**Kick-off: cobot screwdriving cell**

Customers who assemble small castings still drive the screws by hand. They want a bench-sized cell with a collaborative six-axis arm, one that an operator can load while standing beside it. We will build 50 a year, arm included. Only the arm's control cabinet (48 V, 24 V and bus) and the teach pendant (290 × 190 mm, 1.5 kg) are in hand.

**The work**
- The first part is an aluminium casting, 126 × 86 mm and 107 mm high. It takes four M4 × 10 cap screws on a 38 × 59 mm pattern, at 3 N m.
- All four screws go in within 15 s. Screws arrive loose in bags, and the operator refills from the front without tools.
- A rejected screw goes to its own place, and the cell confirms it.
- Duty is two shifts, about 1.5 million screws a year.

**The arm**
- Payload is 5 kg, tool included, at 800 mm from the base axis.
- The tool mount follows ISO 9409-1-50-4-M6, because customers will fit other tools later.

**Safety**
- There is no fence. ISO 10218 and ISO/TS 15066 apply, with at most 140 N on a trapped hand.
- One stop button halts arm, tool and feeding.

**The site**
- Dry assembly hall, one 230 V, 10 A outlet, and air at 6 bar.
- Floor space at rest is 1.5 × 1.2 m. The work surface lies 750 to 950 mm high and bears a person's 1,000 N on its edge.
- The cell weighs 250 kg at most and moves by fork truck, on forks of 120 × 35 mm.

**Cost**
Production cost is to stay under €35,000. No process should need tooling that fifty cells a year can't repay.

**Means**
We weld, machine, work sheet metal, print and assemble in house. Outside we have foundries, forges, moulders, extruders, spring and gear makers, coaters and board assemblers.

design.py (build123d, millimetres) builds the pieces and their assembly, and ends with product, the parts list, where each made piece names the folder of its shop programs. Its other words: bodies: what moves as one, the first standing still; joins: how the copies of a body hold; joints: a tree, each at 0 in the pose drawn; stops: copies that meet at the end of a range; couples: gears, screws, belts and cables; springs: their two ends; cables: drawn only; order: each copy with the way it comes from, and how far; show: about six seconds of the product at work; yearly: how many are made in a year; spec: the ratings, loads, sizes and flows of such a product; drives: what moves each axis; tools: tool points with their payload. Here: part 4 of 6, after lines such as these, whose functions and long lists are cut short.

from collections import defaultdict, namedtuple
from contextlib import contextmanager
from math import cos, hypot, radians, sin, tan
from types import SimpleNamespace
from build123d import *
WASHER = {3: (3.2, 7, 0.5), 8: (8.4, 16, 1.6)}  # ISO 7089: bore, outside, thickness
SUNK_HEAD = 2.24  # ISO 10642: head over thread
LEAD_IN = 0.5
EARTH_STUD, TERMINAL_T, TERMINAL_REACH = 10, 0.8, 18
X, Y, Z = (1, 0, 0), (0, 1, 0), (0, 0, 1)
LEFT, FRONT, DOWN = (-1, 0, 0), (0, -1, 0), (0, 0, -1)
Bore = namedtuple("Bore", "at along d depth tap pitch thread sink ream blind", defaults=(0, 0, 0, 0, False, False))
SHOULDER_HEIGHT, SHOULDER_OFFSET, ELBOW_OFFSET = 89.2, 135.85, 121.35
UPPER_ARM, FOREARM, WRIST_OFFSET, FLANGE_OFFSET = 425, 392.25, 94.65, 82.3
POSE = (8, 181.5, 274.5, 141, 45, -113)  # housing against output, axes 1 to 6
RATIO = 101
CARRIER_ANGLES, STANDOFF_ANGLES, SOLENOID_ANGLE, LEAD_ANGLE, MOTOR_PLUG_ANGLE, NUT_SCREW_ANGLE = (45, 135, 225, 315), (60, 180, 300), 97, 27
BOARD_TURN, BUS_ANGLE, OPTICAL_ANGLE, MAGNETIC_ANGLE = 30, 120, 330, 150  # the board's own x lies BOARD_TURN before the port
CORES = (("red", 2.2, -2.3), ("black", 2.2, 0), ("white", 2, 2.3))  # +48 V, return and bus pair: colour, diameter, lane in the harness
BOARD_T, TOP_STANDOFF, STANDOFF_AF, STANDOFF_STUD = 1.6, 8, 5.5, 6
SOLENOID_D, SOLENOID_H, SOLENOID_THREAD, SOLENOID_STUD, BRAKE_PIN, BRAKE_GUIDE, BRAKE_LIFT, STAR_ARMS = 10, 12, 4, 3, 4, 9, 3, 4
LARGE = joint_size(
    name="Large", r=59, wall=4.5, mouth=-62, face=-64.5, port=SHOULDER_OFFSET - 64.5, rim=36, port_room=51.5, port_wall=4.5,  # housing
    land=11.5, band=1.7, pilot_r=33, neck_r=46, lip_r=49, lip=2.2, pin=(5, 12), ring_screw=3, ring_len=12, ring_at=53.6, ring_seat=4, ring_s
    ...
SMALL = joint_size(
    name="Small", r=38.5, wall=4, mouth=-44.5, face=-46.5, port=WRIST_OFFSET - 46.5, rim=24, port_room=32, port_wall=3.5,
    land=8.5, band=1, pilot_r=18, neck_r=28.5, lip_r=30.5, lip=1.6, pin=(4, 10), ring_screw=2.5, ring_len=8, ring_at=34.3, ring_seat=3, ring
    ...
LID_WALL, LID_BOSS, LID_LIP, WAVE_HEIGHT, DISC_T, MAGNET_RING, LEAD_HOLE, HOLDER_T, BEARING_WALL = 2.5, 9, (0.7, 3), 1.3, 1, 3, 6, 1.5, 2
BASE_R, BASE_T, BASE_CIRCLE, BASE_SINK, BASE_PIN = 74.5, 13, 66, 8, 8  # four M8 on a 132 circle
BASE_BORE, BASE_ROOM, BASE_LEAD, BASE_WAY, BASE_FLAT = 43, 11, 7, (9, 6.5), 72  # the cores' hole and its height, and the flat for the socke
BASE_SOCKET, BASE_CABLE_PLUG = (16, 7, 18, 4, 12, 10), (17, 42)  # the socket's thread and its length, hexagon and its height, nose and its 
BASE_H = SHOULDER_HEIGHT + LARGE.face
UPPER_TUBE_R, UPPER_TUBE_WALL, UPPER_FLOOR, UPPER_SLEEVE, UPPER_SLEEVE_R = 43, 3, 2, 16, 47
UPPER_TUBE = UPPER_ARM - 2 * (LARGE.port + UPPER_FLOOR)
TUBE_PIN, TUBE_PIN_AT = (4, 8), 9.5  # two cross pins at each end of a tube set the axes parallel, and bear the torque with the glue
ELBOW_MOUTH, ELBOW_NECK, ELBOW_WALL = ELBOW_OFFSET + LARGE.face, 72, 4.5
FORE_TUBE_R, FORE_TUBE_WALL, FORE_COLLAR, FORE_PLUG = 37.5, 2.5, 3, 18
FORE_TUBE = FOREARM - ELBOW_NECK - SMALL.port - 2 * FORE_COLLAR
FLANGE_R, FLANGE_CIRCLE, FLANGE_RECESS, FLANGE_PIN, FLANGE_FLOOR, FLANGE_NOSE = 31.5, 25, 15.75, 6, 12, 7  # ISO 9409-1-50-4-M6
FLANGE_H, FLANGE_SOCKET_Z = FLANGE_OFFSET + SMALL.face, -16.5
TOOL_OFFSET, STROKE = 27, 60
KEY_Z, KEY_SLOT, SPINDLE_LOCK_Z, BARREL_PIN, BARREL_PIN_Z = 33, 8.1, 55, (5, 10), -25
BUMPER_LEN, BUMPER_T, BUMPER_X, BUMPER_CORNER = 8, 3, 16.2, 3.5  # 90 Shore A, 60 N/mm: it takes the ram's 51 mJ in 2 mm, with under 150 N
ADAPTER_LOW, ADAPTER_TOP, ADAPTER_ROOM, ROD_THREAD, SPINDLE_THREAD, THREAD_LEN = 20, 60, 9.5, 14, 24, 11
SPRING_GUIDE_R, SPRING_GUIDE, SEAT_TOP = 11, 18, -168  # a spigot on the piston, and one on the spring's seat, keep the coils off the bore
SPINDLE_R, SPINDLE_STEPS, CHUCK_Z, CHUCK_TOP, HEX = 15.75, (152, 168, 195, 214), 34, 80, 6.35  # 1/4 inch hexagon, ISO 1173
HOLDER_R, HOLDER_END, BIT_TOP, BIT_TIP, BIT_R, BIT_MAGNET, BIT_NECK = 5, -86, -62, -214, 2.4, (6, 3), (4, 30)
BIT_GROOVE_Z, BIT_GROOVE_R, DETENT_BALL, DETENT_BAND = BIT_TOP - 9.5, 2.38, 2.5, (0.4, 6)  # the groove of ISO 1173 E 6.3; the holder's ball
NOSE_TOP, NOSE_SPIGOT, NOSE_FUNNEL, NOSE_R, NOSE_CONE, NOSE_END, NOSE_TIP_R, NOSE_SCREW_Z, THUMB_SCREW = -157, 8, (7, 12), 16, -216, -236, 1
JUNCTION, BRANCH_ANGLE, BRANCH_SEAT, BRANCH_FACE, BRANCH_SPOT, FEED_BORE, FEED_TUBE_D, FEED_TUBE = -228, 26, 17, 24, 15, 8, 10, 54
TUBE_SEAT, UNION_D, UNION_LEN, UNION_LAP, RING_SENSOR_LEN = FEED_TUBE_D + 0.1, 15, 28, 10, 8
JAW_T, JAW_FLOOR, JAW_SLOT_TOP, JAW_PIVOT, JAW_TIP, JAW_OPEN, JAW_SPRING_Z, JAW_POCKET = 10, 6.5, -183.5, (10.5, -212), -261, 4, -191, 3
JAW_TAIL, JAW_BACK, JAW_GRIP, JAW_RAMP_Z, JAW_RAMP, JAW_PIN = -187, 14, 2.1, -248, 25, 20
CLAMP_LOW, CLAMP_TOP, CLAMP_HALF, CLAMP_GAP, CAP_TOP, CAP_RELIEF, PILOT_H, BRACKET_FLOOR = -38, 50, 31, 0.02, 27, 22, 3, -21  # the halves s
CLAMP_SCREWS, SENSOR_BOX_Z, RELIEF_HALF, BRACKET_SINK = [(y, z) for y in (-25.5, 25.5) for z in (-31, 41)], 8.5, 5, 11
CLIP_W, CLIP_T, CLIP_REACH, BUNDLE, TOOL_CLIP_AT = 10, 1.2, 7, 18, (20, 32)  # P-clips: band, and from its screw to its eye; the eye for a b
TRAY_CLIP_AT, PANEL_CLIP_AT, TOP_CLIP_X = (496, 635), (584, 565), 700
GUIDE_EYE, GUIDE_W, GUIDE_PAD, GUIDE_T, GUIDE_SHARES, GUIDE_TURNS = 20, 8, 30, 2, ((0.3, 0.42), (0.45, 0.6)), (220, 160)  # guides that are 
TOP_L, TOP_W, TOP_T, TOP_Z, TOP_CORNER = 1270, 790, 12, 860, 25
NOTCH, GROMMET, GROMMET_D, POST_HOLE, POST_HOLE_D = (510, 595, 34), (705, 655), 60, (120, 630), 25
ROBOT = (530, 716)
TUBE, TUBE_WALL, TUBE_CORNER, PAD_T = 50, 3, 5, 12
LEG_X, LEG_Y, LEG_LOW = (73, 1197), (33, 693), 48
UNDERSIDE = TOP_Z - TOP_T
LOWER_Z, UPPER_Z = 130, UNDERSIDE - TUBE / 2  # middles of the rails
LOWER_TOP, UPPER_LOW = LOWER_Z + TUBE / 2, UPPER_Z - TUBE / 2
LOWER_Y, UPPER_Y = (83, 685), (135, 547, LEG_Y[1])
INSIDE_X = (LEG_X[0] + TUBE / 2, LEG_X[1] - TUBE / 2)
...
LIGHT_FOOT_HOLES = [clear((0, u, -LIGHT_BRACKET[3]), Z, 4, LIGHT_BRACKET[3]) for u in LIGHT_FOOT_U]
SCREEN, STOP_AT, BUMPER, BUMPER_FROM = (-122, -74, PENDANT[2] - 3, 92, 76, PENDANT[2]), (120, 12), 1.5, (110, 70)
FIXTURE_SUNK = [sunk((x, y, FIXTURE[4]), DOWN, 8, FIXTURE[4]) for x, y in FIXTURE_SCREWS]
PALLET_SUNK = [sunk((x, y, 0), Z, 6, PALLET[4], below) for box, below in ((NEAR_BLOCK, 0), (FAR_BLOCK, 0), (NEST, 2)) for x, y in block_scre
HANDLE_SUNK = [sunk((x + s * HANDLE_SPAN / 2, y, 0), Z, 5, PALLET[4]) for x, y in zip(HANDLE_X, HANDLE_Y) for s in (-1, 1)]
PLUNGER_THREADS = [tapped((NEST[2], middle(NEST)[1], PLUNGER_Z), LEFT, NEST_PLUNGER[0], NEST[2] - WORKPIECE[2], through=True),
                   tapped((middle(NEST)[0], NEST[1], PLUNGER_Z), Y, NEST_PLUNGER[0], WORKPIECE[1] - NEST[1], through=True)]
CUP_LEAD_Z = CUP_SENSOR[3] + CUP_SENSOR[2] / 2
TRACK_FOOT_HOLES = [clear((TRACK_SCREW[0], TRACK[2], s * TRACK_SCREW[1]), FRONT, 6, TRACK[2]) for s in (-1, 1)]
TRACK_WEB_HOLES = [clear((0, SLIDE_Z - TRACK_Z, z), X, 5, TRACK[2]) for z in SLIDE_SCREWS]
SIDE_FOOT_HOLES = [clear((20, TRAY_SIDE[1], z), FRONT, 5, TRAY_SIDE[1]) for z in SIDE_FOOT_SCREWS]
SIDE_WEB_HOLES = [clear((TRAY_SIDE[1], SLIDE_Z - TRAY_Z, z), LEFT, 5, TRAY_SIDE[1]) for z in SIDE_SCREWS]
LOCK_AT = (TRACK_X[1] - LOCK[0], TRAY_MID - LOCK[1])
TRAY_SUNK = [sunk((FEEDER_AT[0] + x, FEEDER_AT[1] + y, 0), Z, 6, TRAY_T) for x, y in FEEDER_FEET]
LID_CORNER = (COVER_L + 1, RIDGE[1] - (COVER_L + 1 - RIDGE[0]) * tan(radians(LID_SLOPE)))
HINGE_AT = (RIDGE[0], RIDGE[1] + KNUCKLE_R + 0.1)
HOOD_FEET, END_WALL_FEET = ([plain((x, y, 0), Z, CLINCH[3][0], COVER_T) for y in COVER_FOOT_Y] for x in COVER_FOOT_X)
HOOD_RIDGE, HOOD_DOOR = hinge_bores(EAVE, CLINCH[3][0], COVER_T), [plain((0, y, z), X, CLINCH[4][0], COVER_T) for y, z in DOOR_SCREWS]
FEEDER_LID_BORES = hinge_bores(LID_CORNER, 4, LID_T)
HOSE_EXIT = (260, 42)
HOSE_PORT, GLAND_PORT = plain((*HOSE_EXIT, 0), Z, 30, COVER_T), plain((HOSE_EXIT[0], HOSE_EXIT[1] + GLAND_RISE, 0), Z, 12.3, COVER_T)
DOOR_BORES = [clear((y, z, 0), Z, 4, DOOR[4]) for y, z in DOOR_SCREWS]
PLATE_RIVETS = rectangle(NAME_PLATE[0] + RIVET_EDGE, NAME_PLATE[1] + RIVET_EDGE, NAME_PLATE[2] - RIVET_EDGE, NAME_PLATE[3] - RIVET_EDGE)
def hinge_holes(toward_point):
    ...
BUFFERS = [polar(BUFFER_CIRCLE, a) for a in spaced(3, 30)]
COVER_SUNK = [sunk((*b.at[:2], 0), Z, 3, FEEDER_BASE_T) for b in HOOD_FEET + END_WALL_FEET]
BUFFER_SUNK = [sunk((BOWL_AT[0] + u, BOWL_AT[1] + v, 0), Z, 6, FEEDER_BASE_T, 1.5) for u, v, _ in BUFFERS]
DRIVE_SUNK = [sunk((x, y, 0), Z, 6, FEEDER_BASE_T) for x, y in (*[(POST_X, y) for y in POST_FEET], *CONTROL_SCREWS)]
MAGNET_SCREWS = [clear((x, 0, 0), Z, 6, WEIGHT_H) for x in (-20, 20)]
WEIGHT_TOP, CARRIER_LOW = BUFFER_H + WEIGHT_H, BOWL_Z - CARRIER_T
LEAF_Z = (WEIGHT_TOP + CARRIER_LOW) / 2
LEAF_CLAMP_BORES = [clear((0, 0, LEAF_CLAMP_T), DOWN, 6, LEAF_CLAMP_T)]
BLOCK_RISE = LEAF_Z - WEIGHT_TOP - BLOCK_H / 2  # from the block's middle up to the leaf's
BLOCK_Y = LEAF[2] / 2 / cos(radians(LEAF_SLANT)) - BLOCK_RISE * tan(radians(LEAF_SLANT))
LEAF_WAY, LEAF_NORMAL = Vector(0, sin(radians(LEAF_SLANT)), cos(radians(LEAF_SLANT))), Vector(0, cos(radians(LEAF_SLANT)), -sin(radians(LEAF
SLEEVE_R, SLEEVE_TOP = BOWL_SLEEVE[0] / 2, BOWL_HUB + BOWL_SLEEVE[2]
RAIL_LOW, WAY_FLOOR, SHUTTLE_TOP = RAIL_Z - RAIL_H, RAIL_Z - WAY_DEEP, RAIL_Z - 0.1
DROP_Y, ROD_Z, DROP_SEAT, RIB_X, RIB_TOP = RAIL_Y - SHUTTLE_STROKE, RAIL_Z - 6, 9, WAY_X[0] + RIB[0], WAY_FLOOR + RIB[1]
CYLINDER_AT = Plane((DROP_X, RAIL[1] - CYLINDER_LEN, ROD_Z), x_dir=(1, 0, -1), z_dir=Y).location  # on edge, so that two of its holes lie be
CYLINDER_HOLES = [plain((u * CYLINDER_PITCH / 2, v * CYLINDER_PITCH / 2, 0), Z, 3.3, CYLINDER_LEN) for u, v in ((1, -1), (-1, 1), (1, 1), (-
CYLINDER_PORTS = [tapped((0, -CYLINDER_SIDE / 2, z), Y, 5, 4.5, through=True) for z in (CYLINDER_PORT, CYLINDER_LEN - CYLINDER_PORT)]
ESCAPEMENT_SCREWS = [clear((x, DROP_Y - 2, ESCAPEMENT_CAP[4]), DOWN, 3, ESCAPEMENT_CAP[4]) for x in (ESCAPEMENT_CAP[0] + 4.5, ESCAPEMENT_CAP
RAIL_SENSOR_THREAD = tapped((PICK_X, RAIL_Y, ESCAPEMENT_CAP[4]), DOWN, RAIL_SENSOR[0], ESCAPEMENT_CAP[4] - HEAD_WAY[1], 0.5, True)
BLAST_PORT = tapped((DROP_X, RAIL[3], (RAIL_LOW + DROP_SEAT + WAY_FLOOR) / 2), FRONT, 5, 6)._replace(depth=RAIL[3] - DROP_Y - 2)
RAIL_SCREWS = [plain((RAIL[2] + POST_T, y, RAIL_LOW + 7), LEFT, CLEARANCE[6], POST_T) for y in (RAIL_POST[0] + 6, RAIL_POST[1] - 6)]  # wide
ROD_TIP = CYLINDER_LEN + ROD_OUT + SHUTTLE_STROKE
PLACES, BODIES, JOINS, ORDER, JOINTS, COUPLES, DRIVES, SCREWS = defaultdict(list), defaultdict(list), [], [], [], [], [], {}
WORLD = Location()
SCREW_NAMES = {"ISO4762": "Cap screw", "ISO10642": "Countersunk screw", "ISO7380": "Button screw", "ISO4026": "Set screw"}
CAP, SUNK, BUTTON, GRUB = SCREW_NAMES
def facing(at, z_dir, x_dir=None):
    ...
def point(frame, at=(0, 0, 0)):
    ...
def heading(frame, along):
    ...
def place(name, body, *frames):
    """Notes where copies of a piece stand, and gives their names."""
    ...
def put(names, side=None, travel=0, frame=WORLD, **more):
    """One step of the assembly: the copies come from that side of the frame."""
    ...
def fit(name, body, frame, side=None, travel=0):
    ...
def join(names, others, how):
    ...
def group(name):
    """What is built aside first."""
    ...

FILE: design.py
def fasten(standard, d, length, body, frame, holes, entry=None, travel=0):
    """A screw in each hole, with its head on the hole's mouth. entry: the way to it from outside, where that isn't straight."""
    name, steps = f"{SCREW_NAMES[standard]} M{d}x{length}", defaultdict(list)
    SCREWS[name] = f"{standard} M{d}x{length}"
    for hole in holes:
        back, below = -Vector(hole.along), (hole.sink - SUNK_HEAD * d) / 2 if hole.sink else 0
        steps[tuple(round(v, 9) for v in back)] += place(name, body, frame * facing(Vector(hole.at) - back * below, back))
    return [copy for side, names in steps.items() for copy in (put(names, path=[heading(frame, Vector(side) * 3 * length), list(entry)]) if entry else put(names, side, travel or length + 2, frame))]


def mouths(points, along):
    return [Bore(tuple(p), along, 0, 0) for p in points]


def behind(frame, holes, gap=0):
    """Where a nut stands at the far end of each hole."""
    return [frame * facing(Vector(b.at) + Vector(b.along) * (b.depth + gap), b.along) for b in holes]


def joint(name, kind, on, moves, frame, at=(0, 0, 0), axis=Z, **more):
    JOINTS.append({"name": name, "type": kind, "on": on, "moves": moves, "at": point(frame, at), "axis": heading(frame, axis), **more})


def earth(body, frame, sheet, thickness):
    """A stud of its own, pressed in from the far face of the sheet, with a ring terminal and a self-locking nut. Gives the frame of the terminal."""
    join(fit("Earth stud", body, frame, DOWN, 15), sheet, "press")
    fit("Ring terminal", body, frame * Pos(0, 0, thickness), Z, 12)
    fit("Lock nut M4", body, frame * Pos(0, 0, thickness + TERMINAL_T), Z, 12)
    return frame * Pos(0, 0, thickness)


def clip_on(name, body, frame, d, length=8):
    """A P-clip with its screw. Gives the frame of its eye, with z along the lines."""
    fit(name, body, frame, Z, 12)
    fasten(BUTTON, 4, length, body, frame, mouths([(0, 0, 2 * CLIP_T)], DOWN))
    return frame * facing(clip_eye(d), Y, X)


def clamp_leaf(frame):
    """A plate that squeezes a leaf's end on its block, over the whole width."""
    fit("Leaf clamp", "tray", frame, Z, 10)
    fasten(CAP, 6, 16, "tray", frame, LEAF_CLAMP_BORES)


BODIES["bench"] = []

# ---------------------------------------------------------------- the frame: MIG welded in a jig, its pads then drilled and tapped from the top's holes, and powder coated
with group("frame") as FRAME:
    along_x = lambda x, y, z: facing((x, y, z), X, Y)
    along_y = lambda x, y, z: facing((x, y, z), Y, X)
    legs, side_rails, lower_rails = {}, {}, []
    for x in LEG_X:
        legs[x, LEG_Y[0]] = fit("Leg", "bench", Pos(x, LEG_Y[0], LEG_LOW + PAD_T), *((X, 60) if legs else ()))
        for z in (LOWER_Z, UPPER_Z):
            side_rails[x, z] = join(fit("Side rail", "bench", along_y(x, LEG_Y[0] + TUBE / 2, z), Z, 60), legs[x, LEG_Y[0]], "weld")
        legs[x, LEG_Y[1]] = join(put(place("Leg", "bench", Pos(x, LEG_Y[1], LEG_LOW + PAD_T)), Y, 60), side_rails[x, LOWER_Z] + side_rails[x, UPPER_Z], "weld")
    for (x, y), leg in legs.items():
        join(fit("Foot pad", "bench", Pos(x, y, LEG_LOW), DOWN, 20), leg, "weld")
        join(fit("Top pad", "bench", Pos(x, y, UNDERSIDE - PAD_T), Z, 20), leg, "weld")
    for name, y in zip(("Front rail", "Back rail"), LOWER_Y):
        lower_rails += fit(name, "bench", along_x(INSIDE_X[0], y, LOWER_Z), Y, 60)
    join(lower_rails[:1], [side_rails[x, LOWER_Z][0] for x in LEG_X], "weld")
    join(lower_rails[1:], [legs[x, LEG_Y[1]][0] for x in LEG_X], "weld")
    upper_rails = put(place("Upper rail", "bench", *[along_x(INSIDE_X[0], y, UPPER_Z - drop) for y, drop in zip(UPPER_Y, (0, 0, ROBOT_PAD[2]))]), Z, 60)
    join(upper_rails[:2], [side_rails[x, UPPER_Z][0] for x in LEG_X], "weld")
    join(upper_rails[2:], [legs[x, LEG_Y[1]][0] for x in LEG_X], "weld")
    robot_pad = join(fit("Robot pad", "bench", Pos(*ROBOT, PAD_LOW), Z, 20), upper_rails[1:], "weld")
    join(put(place("Pad rib", "bench", *[Pos(ROBOT[0] + s * PAD_RIB_X, PAD_FRONT, PAD_LOW) for s in (-1, 1)]), DOWN, 60), robot_pad + upper_rails[1:], "weld")
    fork_pockets = join(put(place("Fork pocket", "bench", *[along_y(x, FORK_Y[0], LOWER_Z - TUBE) for x in FORK_X]), DOWN, 20), lower_rails, "weld")
    hanger = join(fit("Hanger", "bench", Pos(LEG_X[0], PANEL_Y, HANGER_LOW), LEFT, 60), side_rails[LEG_X[0], UPPER_Z], "weld")
    join(fit("Hanger rail", "bench", along_y(LEG_X[0], PANEL_Y + TUBE / 2, HANGER_RAIL_Z), LEFT, 60), hanger + legs[LEG_X[0], LEG_Y[1]], "weld")
    inner_post = join(fit("Inner post", "bench", Pos(INNER_POST_X, PANEL_Y, LOWER_TOP - TUBE), FRONT, 60), fork_pockets[1:] + upper_rails[1:2], "weld")
    side_posts = join(put(place("Side post", "bench", *[Pos(LEG_X[1], y, LOWER_TOP) for y in (PANEL_Y, CONTROLLER_POST_Y)]), X, 60), side_rails[LEG_X[1], LOWER_Z] + side_rails[LEG_X[1], UPPER_Z], "weld")
    panel_rail = join(put(place("Panel rail", "bench", along_x(INNER_POST_X + TUBE / 2, PANEL_Y, PANEL_RAIL_Z)), FRONT, 60), inner_post + side_posts[:1], "weld")
    PANELS, CONTROLLER_WALL = facing((0, PANEL_BACK, 0), FRONT, X), facing((0, CONTROLLER_POST_Y - TUBE / 2, 0), FRONT, X)
    left_panel = join(fit("Left panel", "bench", PANELS, Z, 30), hanger + inner_post + upper_rails[1:2], "weld")
    join(fit("Right panel", "bench", PANELS, Z, 30), inner_post + side_posts[:1] + panel_rail, "weld")
    join(fit("Controller plate", "bench", CONTROLLER_WALL, Z, 30), side_posts[1:], "weld")
    front_post = join(fit("Front post", "bench", Pos(FRONT_POST_X, LOWER_Y[0], LOWER_TOP), FRONT, 60), lower_rails[:1], "weld")
    join(fit("Top pad", "bench", Pos(FRONT_POST_X, LOWER_Y[0], FRONT_POST_TOP - PAD_T), Z, 20), front_post, "weld")
    for y, way, lower_rail in zip(LOWER_Y, (1, -1), lower_rails):
        for x in LUG_X:
            join(fit("Anchor lug", "bench", Pos(x, y + way * TUBE / 2, LOWER_Z - TUBE / 2 + TUBE_CORNER) * Rot(0, 0, 90 * way), X, 20), [lower_rail], "weld")
put(FRAME)
for k, (x, y) in enumerate(legs):
    with group(f"foot {k + 1}") as foot:
        fit("Levelling foot", "bench", Pos(x, y, 0))
        fit("Lock nut", "bench", Pos(x, y, LEG_LOW - 6), Z, 40)
    put(foot, DOWN, 30)

# ---------------------------------------------------------------- what hangs under the top
fit("Terminal box", "bench", facing((TERMINAL_BOX[0], PANEL_BACK, TERMINAL_BOX[1]), Y, X), Z, 200)
fasten(BUTTON, 5, 10, "bench", PANELS, mouths([(*b.at[:2], PANEL_T) for b in RIGHT_PANEL_BORES], DOWN), (-450, 0, 0))
for name, unit in (("Valve block", VALVE_BLOCK), ("Filter regulator", REGULATOR)):
    fit(name, "bench", facing((unit[0], PANEL_BACK, unit[1]), Y, X), Z, 20)
join(fit("Panel grommet", "bench", PANELS * Pos(*CABLE_PORT.at[:2], PANEL_T), Z, 20), left_panel, "press")
fasten(BUTTON, 5, 10, "bench", PANELS, mouths([(*b.at[:2], PANEL_T) for b in LEFT_PANEL_BORES], DOWN), (0, 0, -300))
FRAME_EARTH = earth("bench", PANELS * facing((*PANEL_EARTH.at[:2], PANEL_T), DOWN, FRONT), left_panel, PANEL_T)
PANEL_CLIP = clip_on("Bundle clip", "bench", PANELS * facing(PANEL_CLIP_HOLE.at, DOWN, X), BUNDLE, 12)
fit("Lock nut M4", "bench", *behind(PANELS, [PANEL_CLIP_HOLE]), Z, 12)
put(place("Controller case", "bench", WORLD) + place("Controller fascia", "bench", WORLD) + place("Controller display", "bench", WORLD), FRONT, 30)
fasten(CAP, 6, 16, "bench", CONTROLLER_WALL, CONTROLLER_PLATE_BORES)
fit("Switch plate", "bench", Pos(FRONT_POST_X, LOWER_Y[0], FRONT_POST_TOP), Z, 20)
fit("Switch arm", "bench", Pos(FRONT_POST_X, LOWER_Y[0], FRONT_POST_TOP + SWITCH_PLATE[1]), Z, 20)

# ---------------------------------------------------------------- the feeder on its tray
FEEDER = Pos(*FEEDER_AT)
FEEDER_FLOOR, BOWL = FEEDER * Pos(0, 0, -FEEDER_BASE_T), FEEDER * Pos(*BOWL_AT, 0)
LEAVES = [BOWL * Rot(0, 0, a) * Pos(LEAF_CIRCLE, 0, LEAF_Z) * Rot(0, 0, 180) for a in spaced(3, 90)]  # their blocks are welded in a jig
with group("bowl carrier") as bowl_carrier:
    carrier = fit("Bowl carrier", "tray", BOWL * Pos(0, 0, CARRIER_LOW))
    join(put(place("Spring block", "tray", *[at * Rot(180, 0, 0) * Pos(0, BLOCK_Y, -BLOCK_RISE) for at in LEAVES]), DOWN, 20), carrier, "weld")
    join(put(place("Bowl pin", "tray", *[BOWL * Pos(x, y, CARRIER_LOW) for x, y in BOWL_PINS]), Z, 20), carrier, "press")
    bowl = fit("Bowl", "tray", BOWL * Pos(0, 0, BOWL_Z), Z, 20)
    join(fit("Bowl sleeve", "tray", BOWL * Pos(0, 0, BOWL_Z), Z, 20), bowl, "glue")
    fit("Armature", "tray", BOWL * Pos(0, 0, CARRIER_LOW - ARMATURE_T), DOWN, 30)
    fasten(CAP, 10, 35, "tray", BOWL, mouths([(0, 0, BOWL_Z + SLEEVE_TOP)], DOWN))
with group("bowl drive") as bowl_drive:
    weight = fit("Counterweight", "tray", BOWL * Pos(0, 0, BUFFER_H))
    join(put(place("Spring block", "tray", *[at * Pos(0, BLOCK_Y, -BLOCK_RISE) for at in LEAVES]), Z, 20), weight, "weld")
    fit("Feeder magnet", "tray", BOWL * Pos(0, 0, WEIGHT_TOP), Z, 30)
    fasten(CAP, 6, 45, "tray", BOWL * Pos(0, 0, BUFFER_H), MAGNET_SCREWS)
    put(place("Buffer", "tray", *[BOWL * Pos(*p) for p in BUFFERS]), DOWN, 20)
    leaf_frames = [at * facing(LEAF_NORMAL * (LEAF[2] / 2), -LEAF_NORMAL, X) for at in LEAVES]
    for at in leaf_frames:
        fit("Leaf spring", "tray", at, Z, 10)
        clamp_leaf(at * Pos(0, -LEAF_SCREW, LEAF[2]))
    put(bowl_carrier, Z, 80)
    for at in leaf_frames:
        clamp_leaf(at * facing((0, LEAF_SCREW, 0), DOWN, X))
with group("shuttle") as shuttle_group:
    fit("Shuttle", "shuttle", FEEDER)
    fasten(GRUB, 3, 10, "shuttle", FEEDER * CYLINDER_AT, mouths([(0, 0, ROD_TIP - ROD_STUD)], Z))
with group("shuttle drive") as shuttle_drive:
    cylinder = put(place("Escapement cylinder", "tray", FEEDER * CYLINDER_AT) + place("Escapement rod", "shuttle", FEEDER * CYLINDER_AT))
    SHUTTLE_ELBOWS = [FEEDER * CYLINDER_AT * facing(b.at, FRONT, (1, 0, 1.3)) for b in CYLINDER_PORTS]
    put(place("Air elbow", "tray", *SHUTTLE_ELBOWS), FRONT, 10, FEEDER * CYLINDER_AT)
    put(shuttle_group, Y, 15)
with group("escapement") as escapement:
    rail = fit("Feed rail", "tray", FEEDER)
    DROP_END = FEEDER * Pos(DROP_X, DROP_Y, RAIL_LOW + DROP_SEAT - FEED_TUBE)
    drop = join(fit("Feed tube", "tray", DROP_END, DOWN, 20), rail, "glue")
    join(fit("Hose union", "tray", DROP_END * Pos(0, 0, UNION_LAP - UNION_LEN), DOWN, 20), drop, "clamp")
    put(shuttle_drive, Z, 30)
    fasten(CAP, 3, 50, "tray", FEEDER * CYLINDER_AT, CYLINDER_HOLES[:2])
    RAIL_TOP = FEEDER * Pos(0, 0, RAIL_Z)
    fit("Escapement cap", "tray", RAIL_TOP, Z, 10)
    fasten(CAP, 3, 12, "tray", RAIL_TOP, ESCAPEMENT_SCREWS)
    RAIL_EYE = RAIL_TOP * Pos(*RAIL_SENSOR_THREAD.at)
    fit("Rail sensor", "tray", RAIL_EYE, Z, 10)
    BLAST_ELBOW = FEEDER * facing(BLAST_PORT.at, Y, DOWN)
    fit("Air elbow", "tray", BLAST_ELBOW, Z, 10)
with group("end wall") as end_wall_group:
    end_wall = fit("Feeder end wall", "tray", FEEDER)
    join(put(place("Clinch nut M3", "tray", *behind(FEEDER, END_WALL_FEET)), Z, SILL[1]), end_wall, "press")
FEEDER_FACE, DOOR_FACE = FEEDER * facing((0, 0, 0), FRONT, X), FEEDER * facing((-DOOR[4], 0, 0), X, Y)
with group("feeder door") as door_group:
    fit("Feeder door", "tray", DOOR_FACE)
    fit("Name plate", "tray", DOOR_FACE * Pos(0, 0, -NAME_PLATE[4]), DOWN, 10)
    put(place("Plate rivet", "tray", *[DOOR_FACE * facing((y, z, -NAME_PLATE[4]), DOWN) for y, z in PLATE_RIVETS]), LEFT, 10)
with group("feeder cover") as feeder_cover:
    hood = fit("Feeder hood", "tray", FEEDER)
    for d, holes in ((3, HOOD_FEET), (3, HOOD_RIDGE), (4, HOOD_DOOR)):
        join(put(place(f"Clinch nut M{d}", "tray", *behind(FEEDER, holes)), path=[list(Vector(holes[0].along) * 5), [RIDGE[0], 0, 0]]), hood, "press")
    front = fit("Feeder front", "tray", FEEDER * facing((0, COVER_T, 0), FRONT, X), Z, 20)
    put(end_wall_group, X, 40)
    rear = fit("Feeder rear", "tray", FEEDER * facing((0, COVER_W, 0), FRONT, X), DOWN, 20)
    join(front + rear, hood + end_wall, "weld")  # TIG, and ground flush
    join(fit("Feeder grommet", "tray", FEEDER * facing((HOSE_EXIT[0], COVER_W, HOSE_EXIT[1]), Y), Z, 20), rear, "press")
    GLAND = FEEDER * facing((GLAND_PORT.at[0], COVER_W, GLAND_PORT.at[1]), Y)
    fit("Cable gland", "tray", GLAND, Z, 15)
    put(place("Fine nut M12", "tray", GLAND * Pos(0, 0, -COVER_T - 6)), path=[[0, -40, 0], [-20, 0, 0], [0, 0, -CREASE_Z]])
    join(fit("Control strip", "tray", FEEDER_FACE, Z, 10), front, "glue")
    fit("Speed knob", "tray", FEEDER_FACE * Pos(*KNOB_AT, 0), Z, 20)
    fit("Pilot lamp", "tray", FEEDER_FACE * Pos(*LAMP_AT, 0), Z, 20)
    put(place("Feeder socket", "tray", *[FEEDER_FACE * Pos(x, z, 0) for x, z in FEEDER_SOCKETS]), FRONT, 20)
    put(place("Panel nut", "tray", *[FEEDER * facing((x, COVER_T, z), Y) for x, z in (KNOB_AT, LAMP_AT, *FEEDER_SOCKETS)]), path=[[0, 15, 0], [20, 0, 0], [0, 0, -CREASE_Z]])
    COVER_EARTH = earth("tray", FEEDER * facing((COVER_EARTH_AT[0], 0, COVER_EARTH_AT[1]), Y, DOWN), front, COVER_T)
    for y, side, wall in ((0, Z, front), (COVER_W + TRIM[1], DOWN, rear)):
        join(fit("Edge trim", "tray", FEEDER * facing((0, y, 0), FRONT, X), side, 10), wall, "glue")
    put(door_group, LEFT, 10)
    fasten(BUTTON, 4, 6, "tray", DOOR_FACE, DOOR_BORES)
with group("feeder lid") as feeder_lid:
    hopper_lid = fit("Feeder lid", "feeder lid", FEEDER)
    for y, side in ((-1, Z), (COVER_W + 1 + LID_T, DOWN)):
        join(fit("Lid cheek", "feeder lid", FEEDER * facing((0, y, 0), FRONT, X), side, 10), hopper_lid, "glue")
    put(place("Fixed hinge leaf", "tray", FEEDER) + place("Moving hinge leaf", "feeder lid", FEEDER), Z, 10)
    fasten(BUTTON, 3, 10, "feeder lid", FEEDER, hinge_holes(LID_CORNER))
    for name, gap in (("Washer M3", 0), ("Lock nut M3", WASHER[3][2])):
        put(place(name, "feeder lid", *behind(FEEDER, FEEDER_LID_BORES, gap)), FEEDER_LID_BORES[0].along, 8)
with group("tray") as tray:
    fit("Feeder base", "tray", FEEDER_FLOOR)
    put(bowl_drive, Z, 30)
    fasten(SUNK, 6, 20, "tray", FEEDER_FLOOR, BUFFER_SUNK)
    BASE_EARTH = FEEDER * Pos(*BASE_EARTH_AT, 0) * Rot(0, 0, -90)
    fit("Ring terminal", "tray", BASE_EARTH, Z, 10)
    fasten(CAP, 4, 8, "tray", BASE_EARTH, mouths([(0, 0, TERMINAL_T)], DOWN))
    fit("Rail post", "tray", FEEDER, X, 30)
    fit("Feeder control", "tray", FEEDER, FRONT, 30)
    fasten(SUNK, 6, 25, "tray", FEEDER_FLOOR, DRIVE_SUNK)
    put(escapement, FRONT, 100)
    fasten(BUTTON, 5, 20, "tray", FEEDER, RAIL_SCREWS)
    put(feeder_cover, Z, 260)
    fasten(SUNK, 3, 20, "tray", FEEDER_FLOOR, COVER_SUNK)
    put(feeder_lid, Z, 120)
    fasten(BUTTON, 3, 5, "tray", FEEDER, hinge_holes(EAVE))
    TRAY_FLOOR = Pos(0, 0, TRAY_Z - TRAY_T)
    fit("Tray", "tray", TRAY_FLOOR, DOWN, 20)
    fasten(SUNK, 6, 25, "tray", TRAY_FLOOR, TRAY_SUNK)
    sides = lambda xs, z: [facing((xs[0], TRAY_MID, z), FRONT, X), facing((xs[1], TRAY_MID, z), Y, LEFT)]
    for at in sides(TRAY_X, TRAY_Z):
        fit("Tray side", "tray", at, Y, 20)
        fasten(BUTTON, 5, 12, "tray", at, SIDE_FOOT_HOLES)
    TRAY_CLIP = clip_on("Bundle clip", "tray", Pos(*TRAY_CLIP_AT, TRAY_Z), BUNDLE)
for way, lower_rail in zip((-1, 1), lower_rails):
    join(put(place("Rivet nut", "bench", *[Pos(x, TRAY_MID + way * TRACK_SCREW[1], LOWER_TOP) for x in TRACK_SCREW_X]), Z, 20), [lower_rail], "crimp")
for at in sides(TRACK_X, TRACK_Z):
    fit("Tray track", "bench", at, Y, 20)
    fasten(BUTTON, 6, 20, "bench", at, TRACK_FOOT_HOLES)
    runner = at * Pos(TRACK[2], SLIDE_Z - TRACK_Z, 0)
    put(place("Outer slide member", "bench", runner) + place("Inner slide member", "tray", runner), X, 20, runner)
    fasten(BUTTON, 5, 10, "bench", at, TRACK_WEB_HOLES)
put(tray, FRONT, 700)
for at in sides(TRAY_X, TRAY_Z):
    fasten(BUTTON, 5, 8, "tray", at, SIDE_WEB_HOLES)
TRAY_LOCK = Pos(*LOCK_AT, TRAY_Z + LOCK_RISE)
with group("tray lock") as tray_lock:
    put(place("Lock body", "tray", TRAY_LOCK) + place("Lock pin", "lock pin", TRAY_LOCK))
    fit("Fine nut M12", "tray", Pos(*LOCK_AT, TRAY_Z), DOWN, 30)  # sets how deep the pin goes
put(tray_lock, Z, 30)
joint("tray lock", "slide", "tray", "lock pin", TRAY_LOCK, range=[0, LOCK_TRAVEL])
joint("tray", "slide", "bench", "tray", Pos(TRAY_X[0], TRAY_MID, SLIDE_Z), axis=FRONT, range=[0, TRAY_TRAVEL], after={"tray lock": LOCK_TRAVEL})
joint("feeder lid", "hinge", "tray", "feeder lid", FEEDER, (HINGE_AT[0], COVER_W / 2, HINGE_AT[1]), FRONT, range=[0, LID_OPEN], holds_by="hand")
joint("shuttle", "slide", "tray", "shuttle", FEEDER, (DROP_X, RAIL_Y, ROD_Z), FRONT, range=[0, SHUTTLE_STROKE])
DRIVES.append({"joint": "shuttle", "by": cylinder, "rated": 25, "peak": 50, "speed": 200, "brake": False})

# ---------------------------------------------------------------- the top, and what stands on it
TOP = Pos(0, 0, TOP_Z)
top = fit("Top", "bench", TOP, Z, 100)
fasten(SUNK, 8, 25, "bench", TOP, TOP_SCREWS)
for name, at in (("Large grommet", GROMMET), ("Small grommet", POST_HOLE)):
    join(fit(name, "bench", TOP * Pos(*at, 0), Z, 20), top, "press")
fit("Start button", "bench", Pos(*SWITCH_AT), Z, 50)
TOP_CLIP = clip_on("Bundle clip", "bench", TOP * facing(TOP_BORES[-1].at, Y, X), BUNDLE)
CUP = TOP * Pos(*CUP_AT, 0) * Rot(0, 0, CUP_TURN)
reject_cup = fit("Reject cup", "bench", CUP, Z, 20)
fit("Washer M8", "bench", CUP * Pos(0, 0, CUP_FLOOR), Z, CUP_H)
fasten(CAP, 8, 16, "bench", CUP, mouths([(0, 0, CUP_FLOOR + WASHER[8][2])], DOWN))
CUP_EYE = CUP * facing((CUP_SENSOR[1] / 2, 0, CUP_LEAD_Z), X)
with group("reject funnel") as funnel_group:  # it lifts out, so that the cup can be emptied
    funnel = join(fit("Reject funnel", "bench", CUP), reject_cup, "rests")
    join(fit("Cup sensor", "bench", CUP * Pos(0, 0, CUP_SENSOR[3]), DOWN, 30), funnel, "clamp")
put(funnel_group, Z, 60)

fixture = fit("Fixture base", "bench", TOP, Z, 20)
fasten(SUNK, 8, 30, "bench", TOP, FIXTURE_SUNK)
for name, (x, y) in zip(("Pallet pin", "Diamond pin"), PALLET_PINS):
    join(fit(name, "bench", Pos(x, y, FIXTURE_Z), Z, 30), fixture, "press")
with group("pallet") as pallet:
    PALLET_FLOOR, PALLET_TOP = Pos(0, 0, FIXTURE_Z), Pos(0, 0, PALLET_Z)
    join(fit("Pallet", "bench", PALLET_FLOOR), fixture, "rests")
    nest = [fit(name, "bench", PALLET_TOP, Z, 20) for name in ("Near block", "Far block", "Nest")][-1]
    join(fit("Nest key", "bench", PALLET_TOP * Pos(*NEST_KEY_AT, NEST_FLOOR - 10), Z, 30), nest, "press")
    for at in behind(PALLET_TOP, PLUNGER_THREADS):
        fit("Nest plunger", "bench", at, DOWN, 15)
    put(place("Handle", "bench", *[PALLET_TOP * Pos(x, y, 0) for x, y in zip(HANDLE_X, HANDLE_Y)]), Z, 20)
    fasten(SUNK, 6, 25, "bench", PALLET_FLOOR, PALLET_SUNK)
    fasten(SUNK, 5, 25, "bench", PALLET_FLOOR, HANDLE_SUNK)
put(pallet, Z, 30)
join(fit("Workpiece", "bench", PALLET_TOP * Pos(0, 0, NEST_FLOOR), Z, 150), nest, "rests")

with group("grid") as grid:
    wires = put(place("Grid wire", "bench", *[Pos(WIRE_X, y, POST_LOW - WIRE_SEAT) for y in WIRE_Y]))
    cross_wires = place("Cross wire", "bench", *[facing((WIRE_X - WIRE_D, (WIRE_Y[0] + WIRE_Y[-1] - CROSS_WIRE) / 2, z), Y) for z in WIRE_Z])
    join(put(cross_wires, LEFT, 10), wires, "weld")  # resistance welded at each crossing

with group("post") as post:
    foot_bar = fit("Foot bar", "bench", TOP)
    put(place("Post upright", "bench", *[Pos(x, y, POST_LOW) for x, y in UPRIGHTS]), Z, 20)
    fasten(SUNK, 8, 35, "bench", TOP, FOOT_BAR_SUNK)
    put(grid, Z, 20)
    join(wires, foot_bar, "glue")
    LOW_PLATE, HIGH_PLATE, PENDANT_PLATE = (facing((POST_FACE, POST_Y, z), LEFT, x_dir) for z, x_dir in ((POST_LOW, FRONT), (POST_TOP, Y), (PENDANT_AT[1], FRONT)))
    for d, at, holes in ((6, LOW_PLATE, JOINING_SCREWS), (5, PENDANT_PLATE, PENDANT_PLATE_SUNK), (6, HIGH_PLATE, JOINING_SCREWS)):
        put(place(f"Slot nut M{d}", "bench", *[at * Pos(*b.at[:2], -PROFILE_LIP) * Rot(0, 0, 90) for b in holes]), Z, POST_LEN)
    HEAD = Pos(0, 0, POST_TOP)
    fit("Head plate", "bench", HEAD, Z, 20)
    fasten(CAP, 8, 25, "bench", HEAD, HEAD_PLATE_BORES[:3])
    put(place("Post eye", "bench", *[HEAD * Pos(x, y, HEAD_PLATE[4]) for x, y in POST_EYES]), Z, 12)
    for at in (LOW_PLATE, HIGH_PLATE):
        fit("Joining plate", "bench", at, Z, 10)
        fasten(BUTTON, 6, 16, "bench", at, JOINING_SCREWS)
    fit("Pendant plate", "bench", PENDANT_PLATE, Z, 10)
    fasten(SUNK, 5, 16, "bench", PENDANT_PLATE, PENDANT_PLATE_SUNK)
    LIGHT = Pos(*LIGHT_AT)
    fit("Light bracket", "bench", LIGHT, LEFT, 10)
    fasten(BUTTON, 5, 8, "bench", LIGHT, LIGHT_WALL_HOLES)
    put([copy for name in ("Light base", "Green light", "Amber light", "Red light") for copy in place(name, "bench", LIGHT)], Z, 40)
    fasten(BUTTON, 4, 10, "bench", LIGHT, LIGHT_FOOT_HOLES)
    PENDANT_BACK = facing((POST_FACE - POST_PLATE_T, *PENDANT_AT), LEFT, FRONT)
    put(place("Pendant case", "bench", PENDANT_BACK) + place("Pendant screen", "bench", PENDANT_BACK) + place("Stop button", "bench", PENDANT_BACK * Pos(*STOP_AT, PENDANT[2])), LEFT, 20)
    fasten(CAP, 4, 10, "bench", PENDANT_PLATE, PENDANT_HOLES)
put(post, Z, 20)
fasten(CAP, 8, 30, "bench", TOP, mouths([(x, y, FOOT_BAR[4]) for x, y in FOOT_BAR_SCREWS], DOWN))

# ---------------------------------------------------------------- the arm: the frames of each joint's housing and output
turn_by = lambda k: Rot(0, 0, POSE[k - 1])
WRIST_STEP = Pos(0, 0, -WRIST_OFFSET) * Rot(0, -90, 0)
BASE = Pos(*ROBOT, TOP_Z)
OUTPUT_1 = BASE * Pos(0, 0, SHOULDER_HEIGHT)
HOUSING_1 = OUTPUT_1 * turn_by(1)
OUTPUT_2 = HOUSING_1 * port_frame(LARGE) * Pos(0, 0, -LARGE.face)
HOUSING_2 = OUTPUT_2 * turn_by(2)
HOUSING_3 = HOUSING_2 * Pos(UPPER_ARM, 0, 0) * Rot(0, 0, 180)
OUTPUT_3 = HOUSING_3 * turn_by(3)
ELBOW = OUTPUT_3 * Pos(0, 0, -ELBOW_OFFSET)
HOUSING_4 = ELBOW * Pos(FOREARM, 0, 0) * Rot(0, 0, 180)
OUTPUT_4 = HOUSING_4 * turn_by(4)
HOUSING_5 = OUTPUT_4 * WRIST_STEP
OUTPUT_5 = HOUSING_5 * turn_by(5)
HOUSING_6 = OUTPUT_5 * WRIST_STEP
OUTPUT_6 = HOUSING_6 * turn_by(6)
TOOL_FLANGE = OUTPUT_6 * Pos(0, 0, SMALL.face)
TOOL = OUTPUT_6 * Pos(0, 0, -FLANGE_OFFSET - TOOL_OFFSET) * Rot(0, 90, 0)
Module = namedtuple("Module", "name size housing housing_body output output_body housing_moves span")
MODULES = [Module("base", LARGE, HOUSING_1, "shoulder link", OUTPUT_1, "bench", True, 360), Module("shoulder", LARGE, HOUSING_2, "upper arm", OUTPUT_2, "shoulder link", True, 360),
           Module("elbow", LARGE, HOUSING_3, "upper arm", OUTPUT_3, "forearm", False, 360), Module("wrist 1", SMALL, HOUSING_4, "forearm", OUTPUT_4, "wrist 1 link", False, 360),
           Module("wrist 2", SMALL, HOUSING_5, "wrist 1 link", OUTPUT_5, "wrist 2 link", False, 360), Module("wrist 3", SMALL, HOUSING_6, "wrist 2 link", OUTPUT_6, "tool", False, 360)]


def clock(j, body, port, spigot):
    """The dowel in a coupling's face."""
    join(fit(f"{j.name} coupling pin", body, port * Pos(*polar(j.out_circle, j.pin_angle, j.out - j.face - j.pin[1])), DOWN, 15), spigot, "press")
    return spigot


def build_module(m):
    """Builds one joint aside, without its lid, and enters its axis, its gearing and its drive. Gives it, its housing and its output flange."""
    j, at, fixed, driven, spinning, size = m.size, m.housing, m.housing_body, m.output_body, f"{m.name} rotor", m.size.name
    with group(f"{m.name} board") as board_group:
        board = fit(f"{size} drive board", fixed, at * Pos(0, 0, j.board_z) * Rot(0, 0, -BOARD_TURN))
        for kind, (radius, angle) in reader_seats(j).items():
            join(fit(f"{size} {kind} reader", fixed, at * Rot(0, 0, angle) * Pos(radius, 0, j.board_z), DOWN, 10), board, "solder")
    with group(f"{m.name} shaft") as shaft_group:
        shaft = fit(f"{size} motor shaft", spinning, at)
        magnets = join(fit(f"{size} rotor", spinning, at, Z, 60), shaft, "glue")
        inner, outer = (place(f"{size} rear bearing {side}", body, at * Pos(0, 0, j.roof)) for side, body in (("inner", spinning), ("outer", fixed)))
        put(join(inner, shaft, "press") + outer, Z, 40, at)
    brake = at * Pos(0, 0, j.carrier_top) * Rot(0, 0, SOLENOID_ANGLE)
    solenoid_seat = brake * Pos(j.solenoid_at, 0, 0)
    coil, pin = ("Large brake solenoid", "Large brake pin") if j.cushion else ("Brake solenoid", "Brake pin")
    brake_block, solenoid = place(f"{size} brake block", fixed, brake), place(coil, fixed, solenoid_seat) + place(pin, f"{m.name} brake pin", solenoid_seat)
    if j.cushion:
        with group(f"{m.name} brake") as brake_group:  # block, bush and solenoid are bonded standing on one flat, so that the pin's height counts from the block's seat
            put(brake_block)
            bush = join(fit("Brake bush", fixed, solenoid_seat, Z, 20), brake_block, "glue")
            join(put(solenoid, Z, 20, at)[:1], bush, "glue")
    with group(f"{m.name} joint") as module:
        case = fit(f"{size} housing", fixed, at)
        stack, coils = place(f"{size} stator", fixed, at), place(f"{size} windings", fixed, at)
        put(stack + coils, Z, 100, at)
        join(stack, case, "glue")
        holder = join(fit(f"{size} seal holder", fixed, at, DOWN, 40), case, "glue")
        join(fit(f"{size} shaft seal", fixed, at, DOWN, 40), holder, "press")
        flex, circular, wave = place(f"{size} flexspline", fixed, at), place(f"{size} circular spline", driven, m.output), place(f"{size} wave generator", spinning, at)
        put(flex + circular + wave, DOWN, 40, at)
        fasten(CAP, j.gear_screw, j.gear_screw_len, fixed, at, mouths([polar(j.gear_circle, a, j.seat - j.gear_ring) for a in spaced(j.gear_screws, j.gear_turn)], Z))
        put(shaft_group, Z, 130, at)  # the wave generator guides the shaft before the magnets reach the iron
        fasten(CAP, j.wave_screw, j.wave_screw_len, spinning, at, mouths([polar(j.wave_circle, a, j.wave_z) for a in spaced(4)], Z))
        inner, outer = (place(f"{size} front bearing {side}", body, at * Pos(0, 0, j.front_z)) for side, body in (("inner", spinning), ("outer", driven)))
        put(join(inner, shaft, "press") + outer, DOWN, 20, at)
        fit(f"{size} slide ring", fixed, at, DOWN, 10)
        flange = join(fit(f"{size} output flange", driven, m.output, DOWN, 20), outer, "glue")
        fasten(CAP, j.gear_screw, j.out_screw_len, driven, m.output, output_flange_bores(j)[:j.gear_screws])
        clock(j, driven, m.output * Pos(0, 0, j.face), flange)
        sleeve = join(fit(f"{size} cable tube", driven, m.output, DOWN, 110), flange, "glue")
        fit(f"{size} preload washer", fixed, at * Pos(0, 0, j.roof + j.rear[2]), Z, 70)
        carrier = fit(f"{size} carrier", fixed, at, Z, 80)
        join(fit("Lead grommet", fixed, at * Pos(*polar(lead_radius(j), LEAD_ANGLE, j.carrier_top)), Z, 60), carrier, "press")
        fasten(CAP, j.carrier_screw, j.carrier_screw_len, fixed, at, carrier_bores(j)[:len(CARRIER_ANGLES)])
        if j.cushion:
            put(brake_group, Z, 60, at)
        else:
            put(solenoid, Z, 60, at)
            put(brake_block, Z, 60, at)
        fasten(CAP, *j.block_screw, fixed, brake, brake_block_bores(j)[:2])
        posts = lambda z: [at * Pos(*polar(j.standoff_circle, a, z)) for a in STANDOFF_ANGLES]
        put(place(f"{size} standoff", fixed, *posts(j.carrier_top)), Z, 60, at)
        star = fit(f"{size} brake star", f"{m.name} brake star", at * Pos(0, 0, j.star_z), Z, 50)
        clutch = star + fit(f"{size} wave washer", spinning, at * Pos(0, 0, (j.star_z + j.star_t + j.nut_z - WAVE_HEIGHT) / 2), Z, 50)
        fit(f"{size} star nut", spinning, at * Pos(0, 0, j.nut_z), Z, 50)
        fasten(GRUB, *j.nut_screw, spinning, at, mouths([polar(j.nut_thread / 2 + j.nut_screw[1], NUT_SCREW_ANGLE, j.nut_z + j.nut_h / 2)], polar(-1, NUT_SCREW_ANGLE)))
        join(fit(f"{size} code disc", spinning, at, Z, 40), shaft, "glue")
        join(fit(f"{size} magnet ring", driven, m.output, Z, 40), sleeve, "glue")
        put(board_group, Z, 40, at)
        put(place("Lid standoff", fixed, *posts(j.board_z + BOARD_T)), Z, 30, at)
        join(fit(f"{size} lead grip", fixed, at * Pos(0, 0, j.board_z) * Rot(0, 0, BUS_ANGLE), Z, 30), board, "press")  # the joint is wired, plugged and tested on the bench
    on, moves = (driven, fixed) if m.housing_moves else (fixed, driven)
    joint(m.name, "hinge", on, moves, at, (0, 0, j.mouth), range=[-m.span, m.span])
    joint(spinning, "hinge", fixed, spinning, at)
    joint(f"{m.name} brake slip", "hinge", spinning, f"{m.name} brake star", at, (0, 0, j.star_z), holds_by=clutch[::-1])
    joint(f"{m.name} brake pin", "slide", fixed, f"{m.name} brake pin", solenoid_seat, (0, 0, SOLENOID_H), range=[0, BRAKE_LIFT], holds_by=solenoid)  # coil in, spring out
    COUPLES.append({"follows": spinning, "drive": m.name, "ratio": -RATIO if m.housing_moves else RATIO, "between": wave + (flex if m.housing_moves else circular), "unit": True})
    DRIVES.append({"joint": m.name, "by": stack + magnets, "rated": j.rated, "peak": j.peak, "speed": 180, "brake": True})
    return module, case, flange


def couple(j, body, port, lips, turn=0):
    """Both halves of the clamp over the two lips, their screws, and the rubber ring that is stretched over them."""
    halves = [port * Pos(0, 0, j.parting) * Rot(0, 0, a) for a in spaced(2, turn)]
    for at in halves:
        join(fit(f"{j.name} V clamp", body, at, Y, j.r), lips, "clamp")
    for at in halves:
        fasten(CAP, j.ring_screw, j.ring_len, body, at, mouths([(j.ring_at, j.ring_seat, 0)], FRONT), travel=j.r)
    put(place(f"{j.name} flat ring", body, port), in_place="opened")


def tube_end(name, j, body, port, pipe, radius, z):
    """A flange, bonded against the tube's faced end and pinned to it."""
    flange = join(fit(name, body, port, DOWN, 30), pipe, "glue")
    for s in (-1, 1):
        join(fit("Tube pin", body, port * facing((0, s * radius, z + TUBE_PIN_AT), (0, -s, 0)), DOWN, 12), flange, "press")
    return clock(j, body, port, flange)


JOINT_GROUPS, CASES, OUTPUTS = zip(*[build_module(m) for m in MODULES])
SHOULDER_PORT, UPPER_PORTS, NECK_PORT = HOUSING_1 * port_frame(LARGE), [at * port_frame(LARGE) for at in (HOUSING_2, HOUSING_3)], ELBOW * ELBOW_PORTS[1][1]
WRIST_PORTS = [at * port_frame(SMALL) for at in (HOUSING_4, HOUSING_5, HOUSING_6)]
with group("upper tube") as upper_tube:
    upper_pipe = fit("Upper tube", "upper arm", UPPER_PORTS[0] * Pos(0, 0, UPPER_FLOOR))
    upper_ends = [tube_end("Upper tube flange", LARGE, "upper arm", port, upper_pipe, UPPER_SLEEVE_R, UPPER_FLOOR) for port in UPPER_PORTS]
with group("forearm") as forearm:
    fore_pipe = fit("Forearm tube", "forearm", NECK_PORT * Pos(0, 0, FORE_COLLAR))
    fore_ends = [tube_end("Forearm flange", SMALL, "forearm", port, fore_pipe, FORE_TUBE_R, FORE_COLLAR) for port in (NECK_PORT, WRIST_PORTS[0])]
    elbow = fit("Elbow", "forearm", ELBOW, LEFT, 20)
    couple(SMALL, "forearm", NECK_PORT, elbow + fore_ends[0])
join(put(place("Base pin", "bench", *[BASE * Pos(x, y, -TOP_T + 2) for x, y, _ in BASE_PINS]), Z, 20), top, "press")
BASE_PLUG = BASE * facing(SOCKET_BORES[0].at, X, Y)
with group("base") as base_group:
    base = fit("Base", "bench", BASE)
    join(fit("Base cable bush", "bench", BASE * facing((0, 0, BASE_WAY[1]), X, Y), Z, 40), base, "press")
    fit("Socket block", "bench", BASE, X, 20)
    fit("Base socket", "bench", BASE_PLUG, Z, 20)
    fasten(CAP, 3, 25, "bench", BASE, SOCKET_SCREWS)
put(base_group, Z, 20)
fasten(CAP, 8, 30, "bench", BASE, mouths([(x, y, BASE_T - BASE_SINK) for x, y, _ in BASE_BOLTS], DOWN))
CABLE_PLUG = BASE_PLUG * Pos(0, 0, BASE_SOCKET[3])
fit("Base plug", "bench", CABLE_PLUG, Z, 15)
with group("tool flange") as tool_flange:
    cup = fit("Tool flange", "tool", TOOL_FLANGE)
    CONVERTER_SEAT = TOOL_FLANGE * Pos(0, 0, FLANGE_FLOOR - FLANGE_H)
    join(fit("Tool converter", "tool", CONVERTER_SEAT, Z, 30), cup, "glue")
ARM_STEPS = ((JOINT_GROUPS[0], BASE * Pos(0, 0, BASE_H), Z, LARGE, "bench", base + OUTPUTS[0]), (JOINT_GROUPS[1], SHOULDER_PORT, Z, LARGE, "shoulder link", CASES[0] + OUTPUTS[1]),
             (upper_tube, UPPER_PORTS[0], Z, LARGE, "upper arm", CASES[1] + upper_ends[0]), (JOINT_GROUPS[2], UPPER_PORTS[1], DOWN, LARGE, "upper arm", CASES[2] + upper_ends[1]),
             (forearm, ELBOW * ELBOW_PORTS[0][1], DOWN, LARGE, "forearm", elbow + OUTPUTS[2], 45), (JOINT_GROUPS[3], WRIST_PORTS[0], DOWN, SMALL, "forearm", CASES[3] + fore_ends[1]),
             (JOINT_GROUPS[4], WRIST_PORTS[1], DOWN, SMALL, "wrist 1 link", CASES[4] + OUTPUTS[3]), (JOINT_GROUPS[5], WRIST_PORTS[2], DOWN, SMALL, "wrist 2 link", CASES[5] + OUTPUTS[4]),
             (tool_flange, TOOL_FLANGE, DOWN, SMALL, "tool", cup + OUTPUTS[5], 90))
for part, port, side, size, link, lips, *turn in ARM_STEPS:  # each lead's free plugs go ahead through the open port; two clamps are turned, so that they come in clear of the next link
    put(part, side, 20, port)
    couple(size, link, port, lips, *turn)
for m in MODULES:  # the lids go on when the neighbours' leads are plugged in
    put(place(f"{m.size.name} gasket", m.housing_body, m.housing * rim_plane(m.size).location), Z, 50, m.housing)
    fit(f"{m.size.name} lid", m.housing_body, m.housing, Z, 50)
    fasten(CAP, 3, m.size.lid_screw, m.housing_body, m.housing, mouths([polar(m.size.standoff_circle, a, m.size.lid_floor) for a in STANDOFF_ANGLES], DOWN), travel=m.size.r)
TOOL_PLUG = TOOL_FLANGE * facing(FLANGE_BORES[-1].at, Y)
fit("Tool socket", "tool", TOOL_PLUG, Z, 20)
GUIDE_EYES = []
for k, (name, link, port, pipe, radius, length) in enumerate((("Upper", "upper arm", UPPER_PORTS[0], upper_pipe, UPPER_TUBE_R, UPPER_TUBE), ("Forearm", "forearm", NECK_PORT, fore_pipe, FORE_TUBE_R, FORE_TUBE))):
    guides = [port * Pos(0, 0, share * length) * Rot(0, 0, GUIDE_TURNS[k]) for share in GUIDE_SHARES[k]]
    join(put(place(f"{name} hose guide", link, *guides), X, 10, guides[0]), pipe, "glue")
    GUIDE_EYES += [at * Pos(guide_eye(radius), 0, 0) for at in guides]

# ---------------------------------------------------------------- the screwdriver
JAWS = [TOOL * Rot(0, 0, a) for a in spaced(2)]
with group("piston") as piston_group:
    piston = fit("Piston", "ram", TOOL)
    put(place("Piston ring", "ram", TOOL * Pos(0, 0, RING_Z)), in_place="opened")
with group("nose") as nose_group:
    nose = fit("Nose", "tool", TOOL)
    branch = join(fit("Feed tube", "tool", TOOL * BRANCH * Pos(0, 0, BRANCH_SEAT), Z, 60), nose, "glue")
    for k, at in enumerate(JAWS, 1):
        fit("Jaw spring", "tool", at * facing((0, JAW_FLOOR - JAW_POCKET, JAW_SPRING_Z), Y), Z, 20)
        fit("Jaw", f"jaw {k}", at, Y, 20)
        join(fit("Jaw pin", "tool", at * facing((-JAW_PIN / 2, *JAW_PIVOT), X), Z if k == 2 else DOWN, 30), nose, "press")
        joint(f"jaw {k}", "hinge", "tool", f"jaw {k}", at, (0, *JAW_PIVOT), X, range=[0, JAW_OPEN])
with group("spindle") as spindle_group:
    spindle = put(place("Spindle motor", "ram", TOOL) + place("Spindle chuck", "bit", TOOL) + [place(name, "ram", TOOL)[0] for name in ("Spindle neck", "Spindle collar", "Spindle plug")])[:2]
    holder, ball = place("Bit holder", "bit", TOOL), place("Detent ball", "bit", TOOL * Pos(*DETENT_AT))
    put(holder + ball + place("Detent band", "bit", TOOL), DOWN, 20, TOOL)
    fasten(GRUB, 3, 4, "bit", TOOL, mouths([(HEX / 2 + 4, 0, CHUCK_SCREW.at[2])], LEFT))
    magnet = join(put(place("Bit magnet", "bit", TOOL * Pos(0, 0, BIT_TOP)), DOWN, 30, TOOL, aside={ball[0]: heading(TOOL, (0, HEX / 2 - BIT_GROOVE_R, 0))}), holder, "glue")
    join(put(place("Bit", "bit", TOOL), DOWN, 30, TOOL, aside={ball[0]: heading(TOOL, (0, HEX / 2 - BIT_GROOVE_R, 0))}), magnet, "magnet")
with group("screwdriver") as screwdriver:
    barrel = fit("Barrel", "tool", TOOL)
    join(fit("Rod seal", "tool", TOOL, DOWN, 130), barrel, "press")
    put(piston_group, DOWN, 210, TOOL)
    fit("Spindle adapter", "ram", TOOL, Z, 60)
    bumpers = [TOOL * facing((BUMPER_X, 0, z), X, across) for z, across in ((KEY_Z + KEY_NOSE, Y), (KEY_Z - STROKE - KEY_NOSE, FRONT))]
    bumpers = join(put(place("Ram bumper", "tool", *bumpers), X, 10, TOOL), barrel, "glue")
    key = fit("Ram key", "ram", TOOL, X, 10)
    fasten(BUTTON, 3, 10, "ram", TOOL, [KEY_HOLE])
    fit("Return spring", "tool", TOOL * Pos(0, 0, SEAT_TOP), DOWN, 120)
    fit("Spring seat", "tool", TOOL, DOWN, 30)
    fasten(SUNK, 3, 10, "tool", TOOL, NOSE_SCREWS)
    put(nose_group, DOWN, 25, TOOL)
    fit("Thumb screw", "tool", TOOL * facing((NOSE_DIMPLE.depth - NOSE_SPIGOT - THUMB_SCREW[1], 0, NOSE_SCREW_Z), LEFT), Z, 20)
    put(spindle_group, Z, 280, TOOL)
    fasten(GRUB, 4, 3, "ram", TOOL, mouths([(-SPINDLE_THREAD / 2 - 3, 0, SPINDLE_LOCK_Z)], X))
    AIR_ELBOW = TOOL * facing(BARREL_BORES[-1].at, X, Y)
    fit("Air elbow", "tool", AIR_ELBOW, Z, 10)
    TOOL_UNION = TOOL * BRANCH * Pos(0, 0, BRANCH_SEAT + FEED_TUBE - UNION_LAP)
    union = join(fit("Hose union", "tool", TOOL_UNION, Z, 20), branch, "clamp")
    join(fit("Ring sensor", "tool", TOOL_UNION, Z, 20), union, "clamp")
with group("tool bracket") as bracket_group:
    bracket = fit("Tool bracket", "tool", TOOL)
    join(fit("Flange pin", "tool", TOOL_FLANGE * Pos(FLANGE_CIRCLE, 0, -FLANGE_H - 7), Z, 12), bracket, "press")
    join(fit("Barrel pin", "tool", TOOL * facing((LEAD_IN - TOOL_OFFSET, 0, BARREL_PIN_Z), X), DOWN, 12), bracket, "press")
put(bracket_group, X, 20, TOOL)
fasten(CAP, 6, 16, "tool", TOOL, mouths([(BRACKET_FLOOR, y, z) for y, z in BRACKET_BOLTS], LEFT), (400, -400, 0))
put(screwdriver, X, 30, TOOL)
fit("Clamp cap", "tool", TOOL, X, 30)
fasten(CAP, 5, 35, "tool", TOOL, CAP_HOLES)
STROKE_SENSORS, SENSOR_BOX = [TOOL * facing(b.at, X) for b in SENSOR_THREADS], TOOL * facing((CAP_TOP, 0, SENSOR_BOX_Z), X, Z)
put(place("Stroke sensor", "tool", *STROKE_SENSORS), X, 10, TOOL)
fit("Sensor box", "tool", SENSOR_BOX, Z, 10)
fasten(CAP, 3, 8, "tool", SENSOR_BOX, SENSOR_BOX_HOLES)
TOOL_GRIP = clip_on("Bundle clip", "tool", TOOL * facing(TOOL_CLIP_THREAD.at, Y, X), BUNDLE)  # it grips all four lines, over a wrap of rubber tape, so that none pulls on its plug
joint("bit stroke", "slide", "tool", "ram", TOOL, axis=DOWN, range=[0, STROKE])
joint("spindle", "hinge", "ram", "bit", TOOL, (0, 0, ADAPTER_TOP), DOWN)
DRIVES += [{"joint": "bit stroke", "by": barrel + piston, "rated": 140, "peak": 153, "speed": 300, "brake": False},  # 415 mm2 at 4 bar (relief at 4.3), less 25 N of seals; with the ram's weight the spring leaves 49 N at the screw
           {"joint": "spindle", "by": spindle, "rated": 4, "peak": 6, "speed": 6000, "brake": False}]

# ================================================================ cables and hoses
def stop(body, frame, at, along):
    return [body, point(frame, at), heading(frame, along)]


def cable(d, finish, *stops):
    return {"d": d, "finish": finish, "through": list(stops)}


def backwards(stops):
    return [[body, at, [-v for v in along]] for body, at, along in stops[::-1]]


def from_its_plug(j, radius, seat):
    """A core's way up out of its plug on the board."""
    return [((radius, seat, j.board_z + BOARD_T + z), Z) for z in (0, j.plug_h)]


def down_the_axis(m, core):
    """A core, from its plug beside the board's middle, over and down through the grip and the hollow shaft, in which the three twist."""
    j, at, lane, seat = m.size, m.housing * Rot(0, 0, BUS_ANGLE), CORES[core][2], m.size.seats[core]
    top, across = j.board_z + BOARD_T + j.plug_h, (Vector(heading(at, Y)) + Vector(heading(m.output, Y))).normalized()
    arch = [((j.shaft_plug_at / 2, (seat + lane) / 2, top + j.bend), (-1, (lane - seat) / j.shaft_plug_at, 0)), ((0, lane, top), DOWN), ((0, lane, j.board_z - 2), DOWN)]
    return [*[stop(m.housing_body, at, *way) for way in from_its_plug(j, j.shaft_plug_at, seat) + arch],
            stop(m.housing_body, Pos(across * lane) * at, (0, 0, j.seat / 2), DOWN), stop(m.output_body, m.output, (0, lane, j.web_z + 2), DOWN)]


def out_of_the_port(m, core):
    """A core, from its plug at the front of the board, over and down through the notch, and toward the side port."""
    j, lane, seat = m.size, CORES[core][2], m.size.seats[core]
    top = j.board_z + BOARD_T + j.plug_h
    arch = [((j.notch_at - j.bend, (seat + lane) / 2, top + j.bend), (1, (lane - seat) / j.bend / 2, 0)), ((j.notch_at, lane, top), DOWN), ((j.notch_at, lane, j.bend + 1), DOWN), ((j.notch_at + j.bend + 1, lane, 0), X)]
    return [stop(m.housing_body, m.housing, *way) for way in from_its_plug(j, j.port_plug_at, seat) + arch]


def harness(core):
    """One core's way from the base's socket, board by board, to the last wrist. A lead passes one hollow shaft at most, that of its own joint: it is laid in on the bench, and its crimped contacts
    then click into keyed plugs. Base, upper tube, forearm and tool flange are wired beforehand too; the leads of base, forearm and flange meet their joint's in a pair of such plugs at the open coupling."""
    (colour, d, lane), axis, port = CORES[core], (lambda m: down_the_axis(m, core)), (lambda m: out_of_the_port(m, core))
    runs = (axis(M1) + [*[stop("bench", BASE, (x, lane, BASE_WAY[1]), X) for x in (2 * LARGE.bend, BASE_FLAT)], stop("bench", BASE_PLUG, (lane, -3, -BASE_SOCKET[1]), Z)],
            port(M1) + backwards(axis(M2)), port(M2) + [stop("upper arm", HOUSING_2, (UPPER_ARM / 2, 0, lane), X)] + backwards(port(M3)),
            axis(M3) + [stop("forearm", ELBOW, (ELBOW_NECK - 20, lane, 0), X), stop("forearm", ELBOW, (FOREARM / 2, 0, lane), X)] + backwards(port(M4)),
            axis(M4) + backwards(port(M5)), axis(M5) + backwards(port(M6)))
    return [cable(d, f"{colour} rubber", *run) for run in runs]
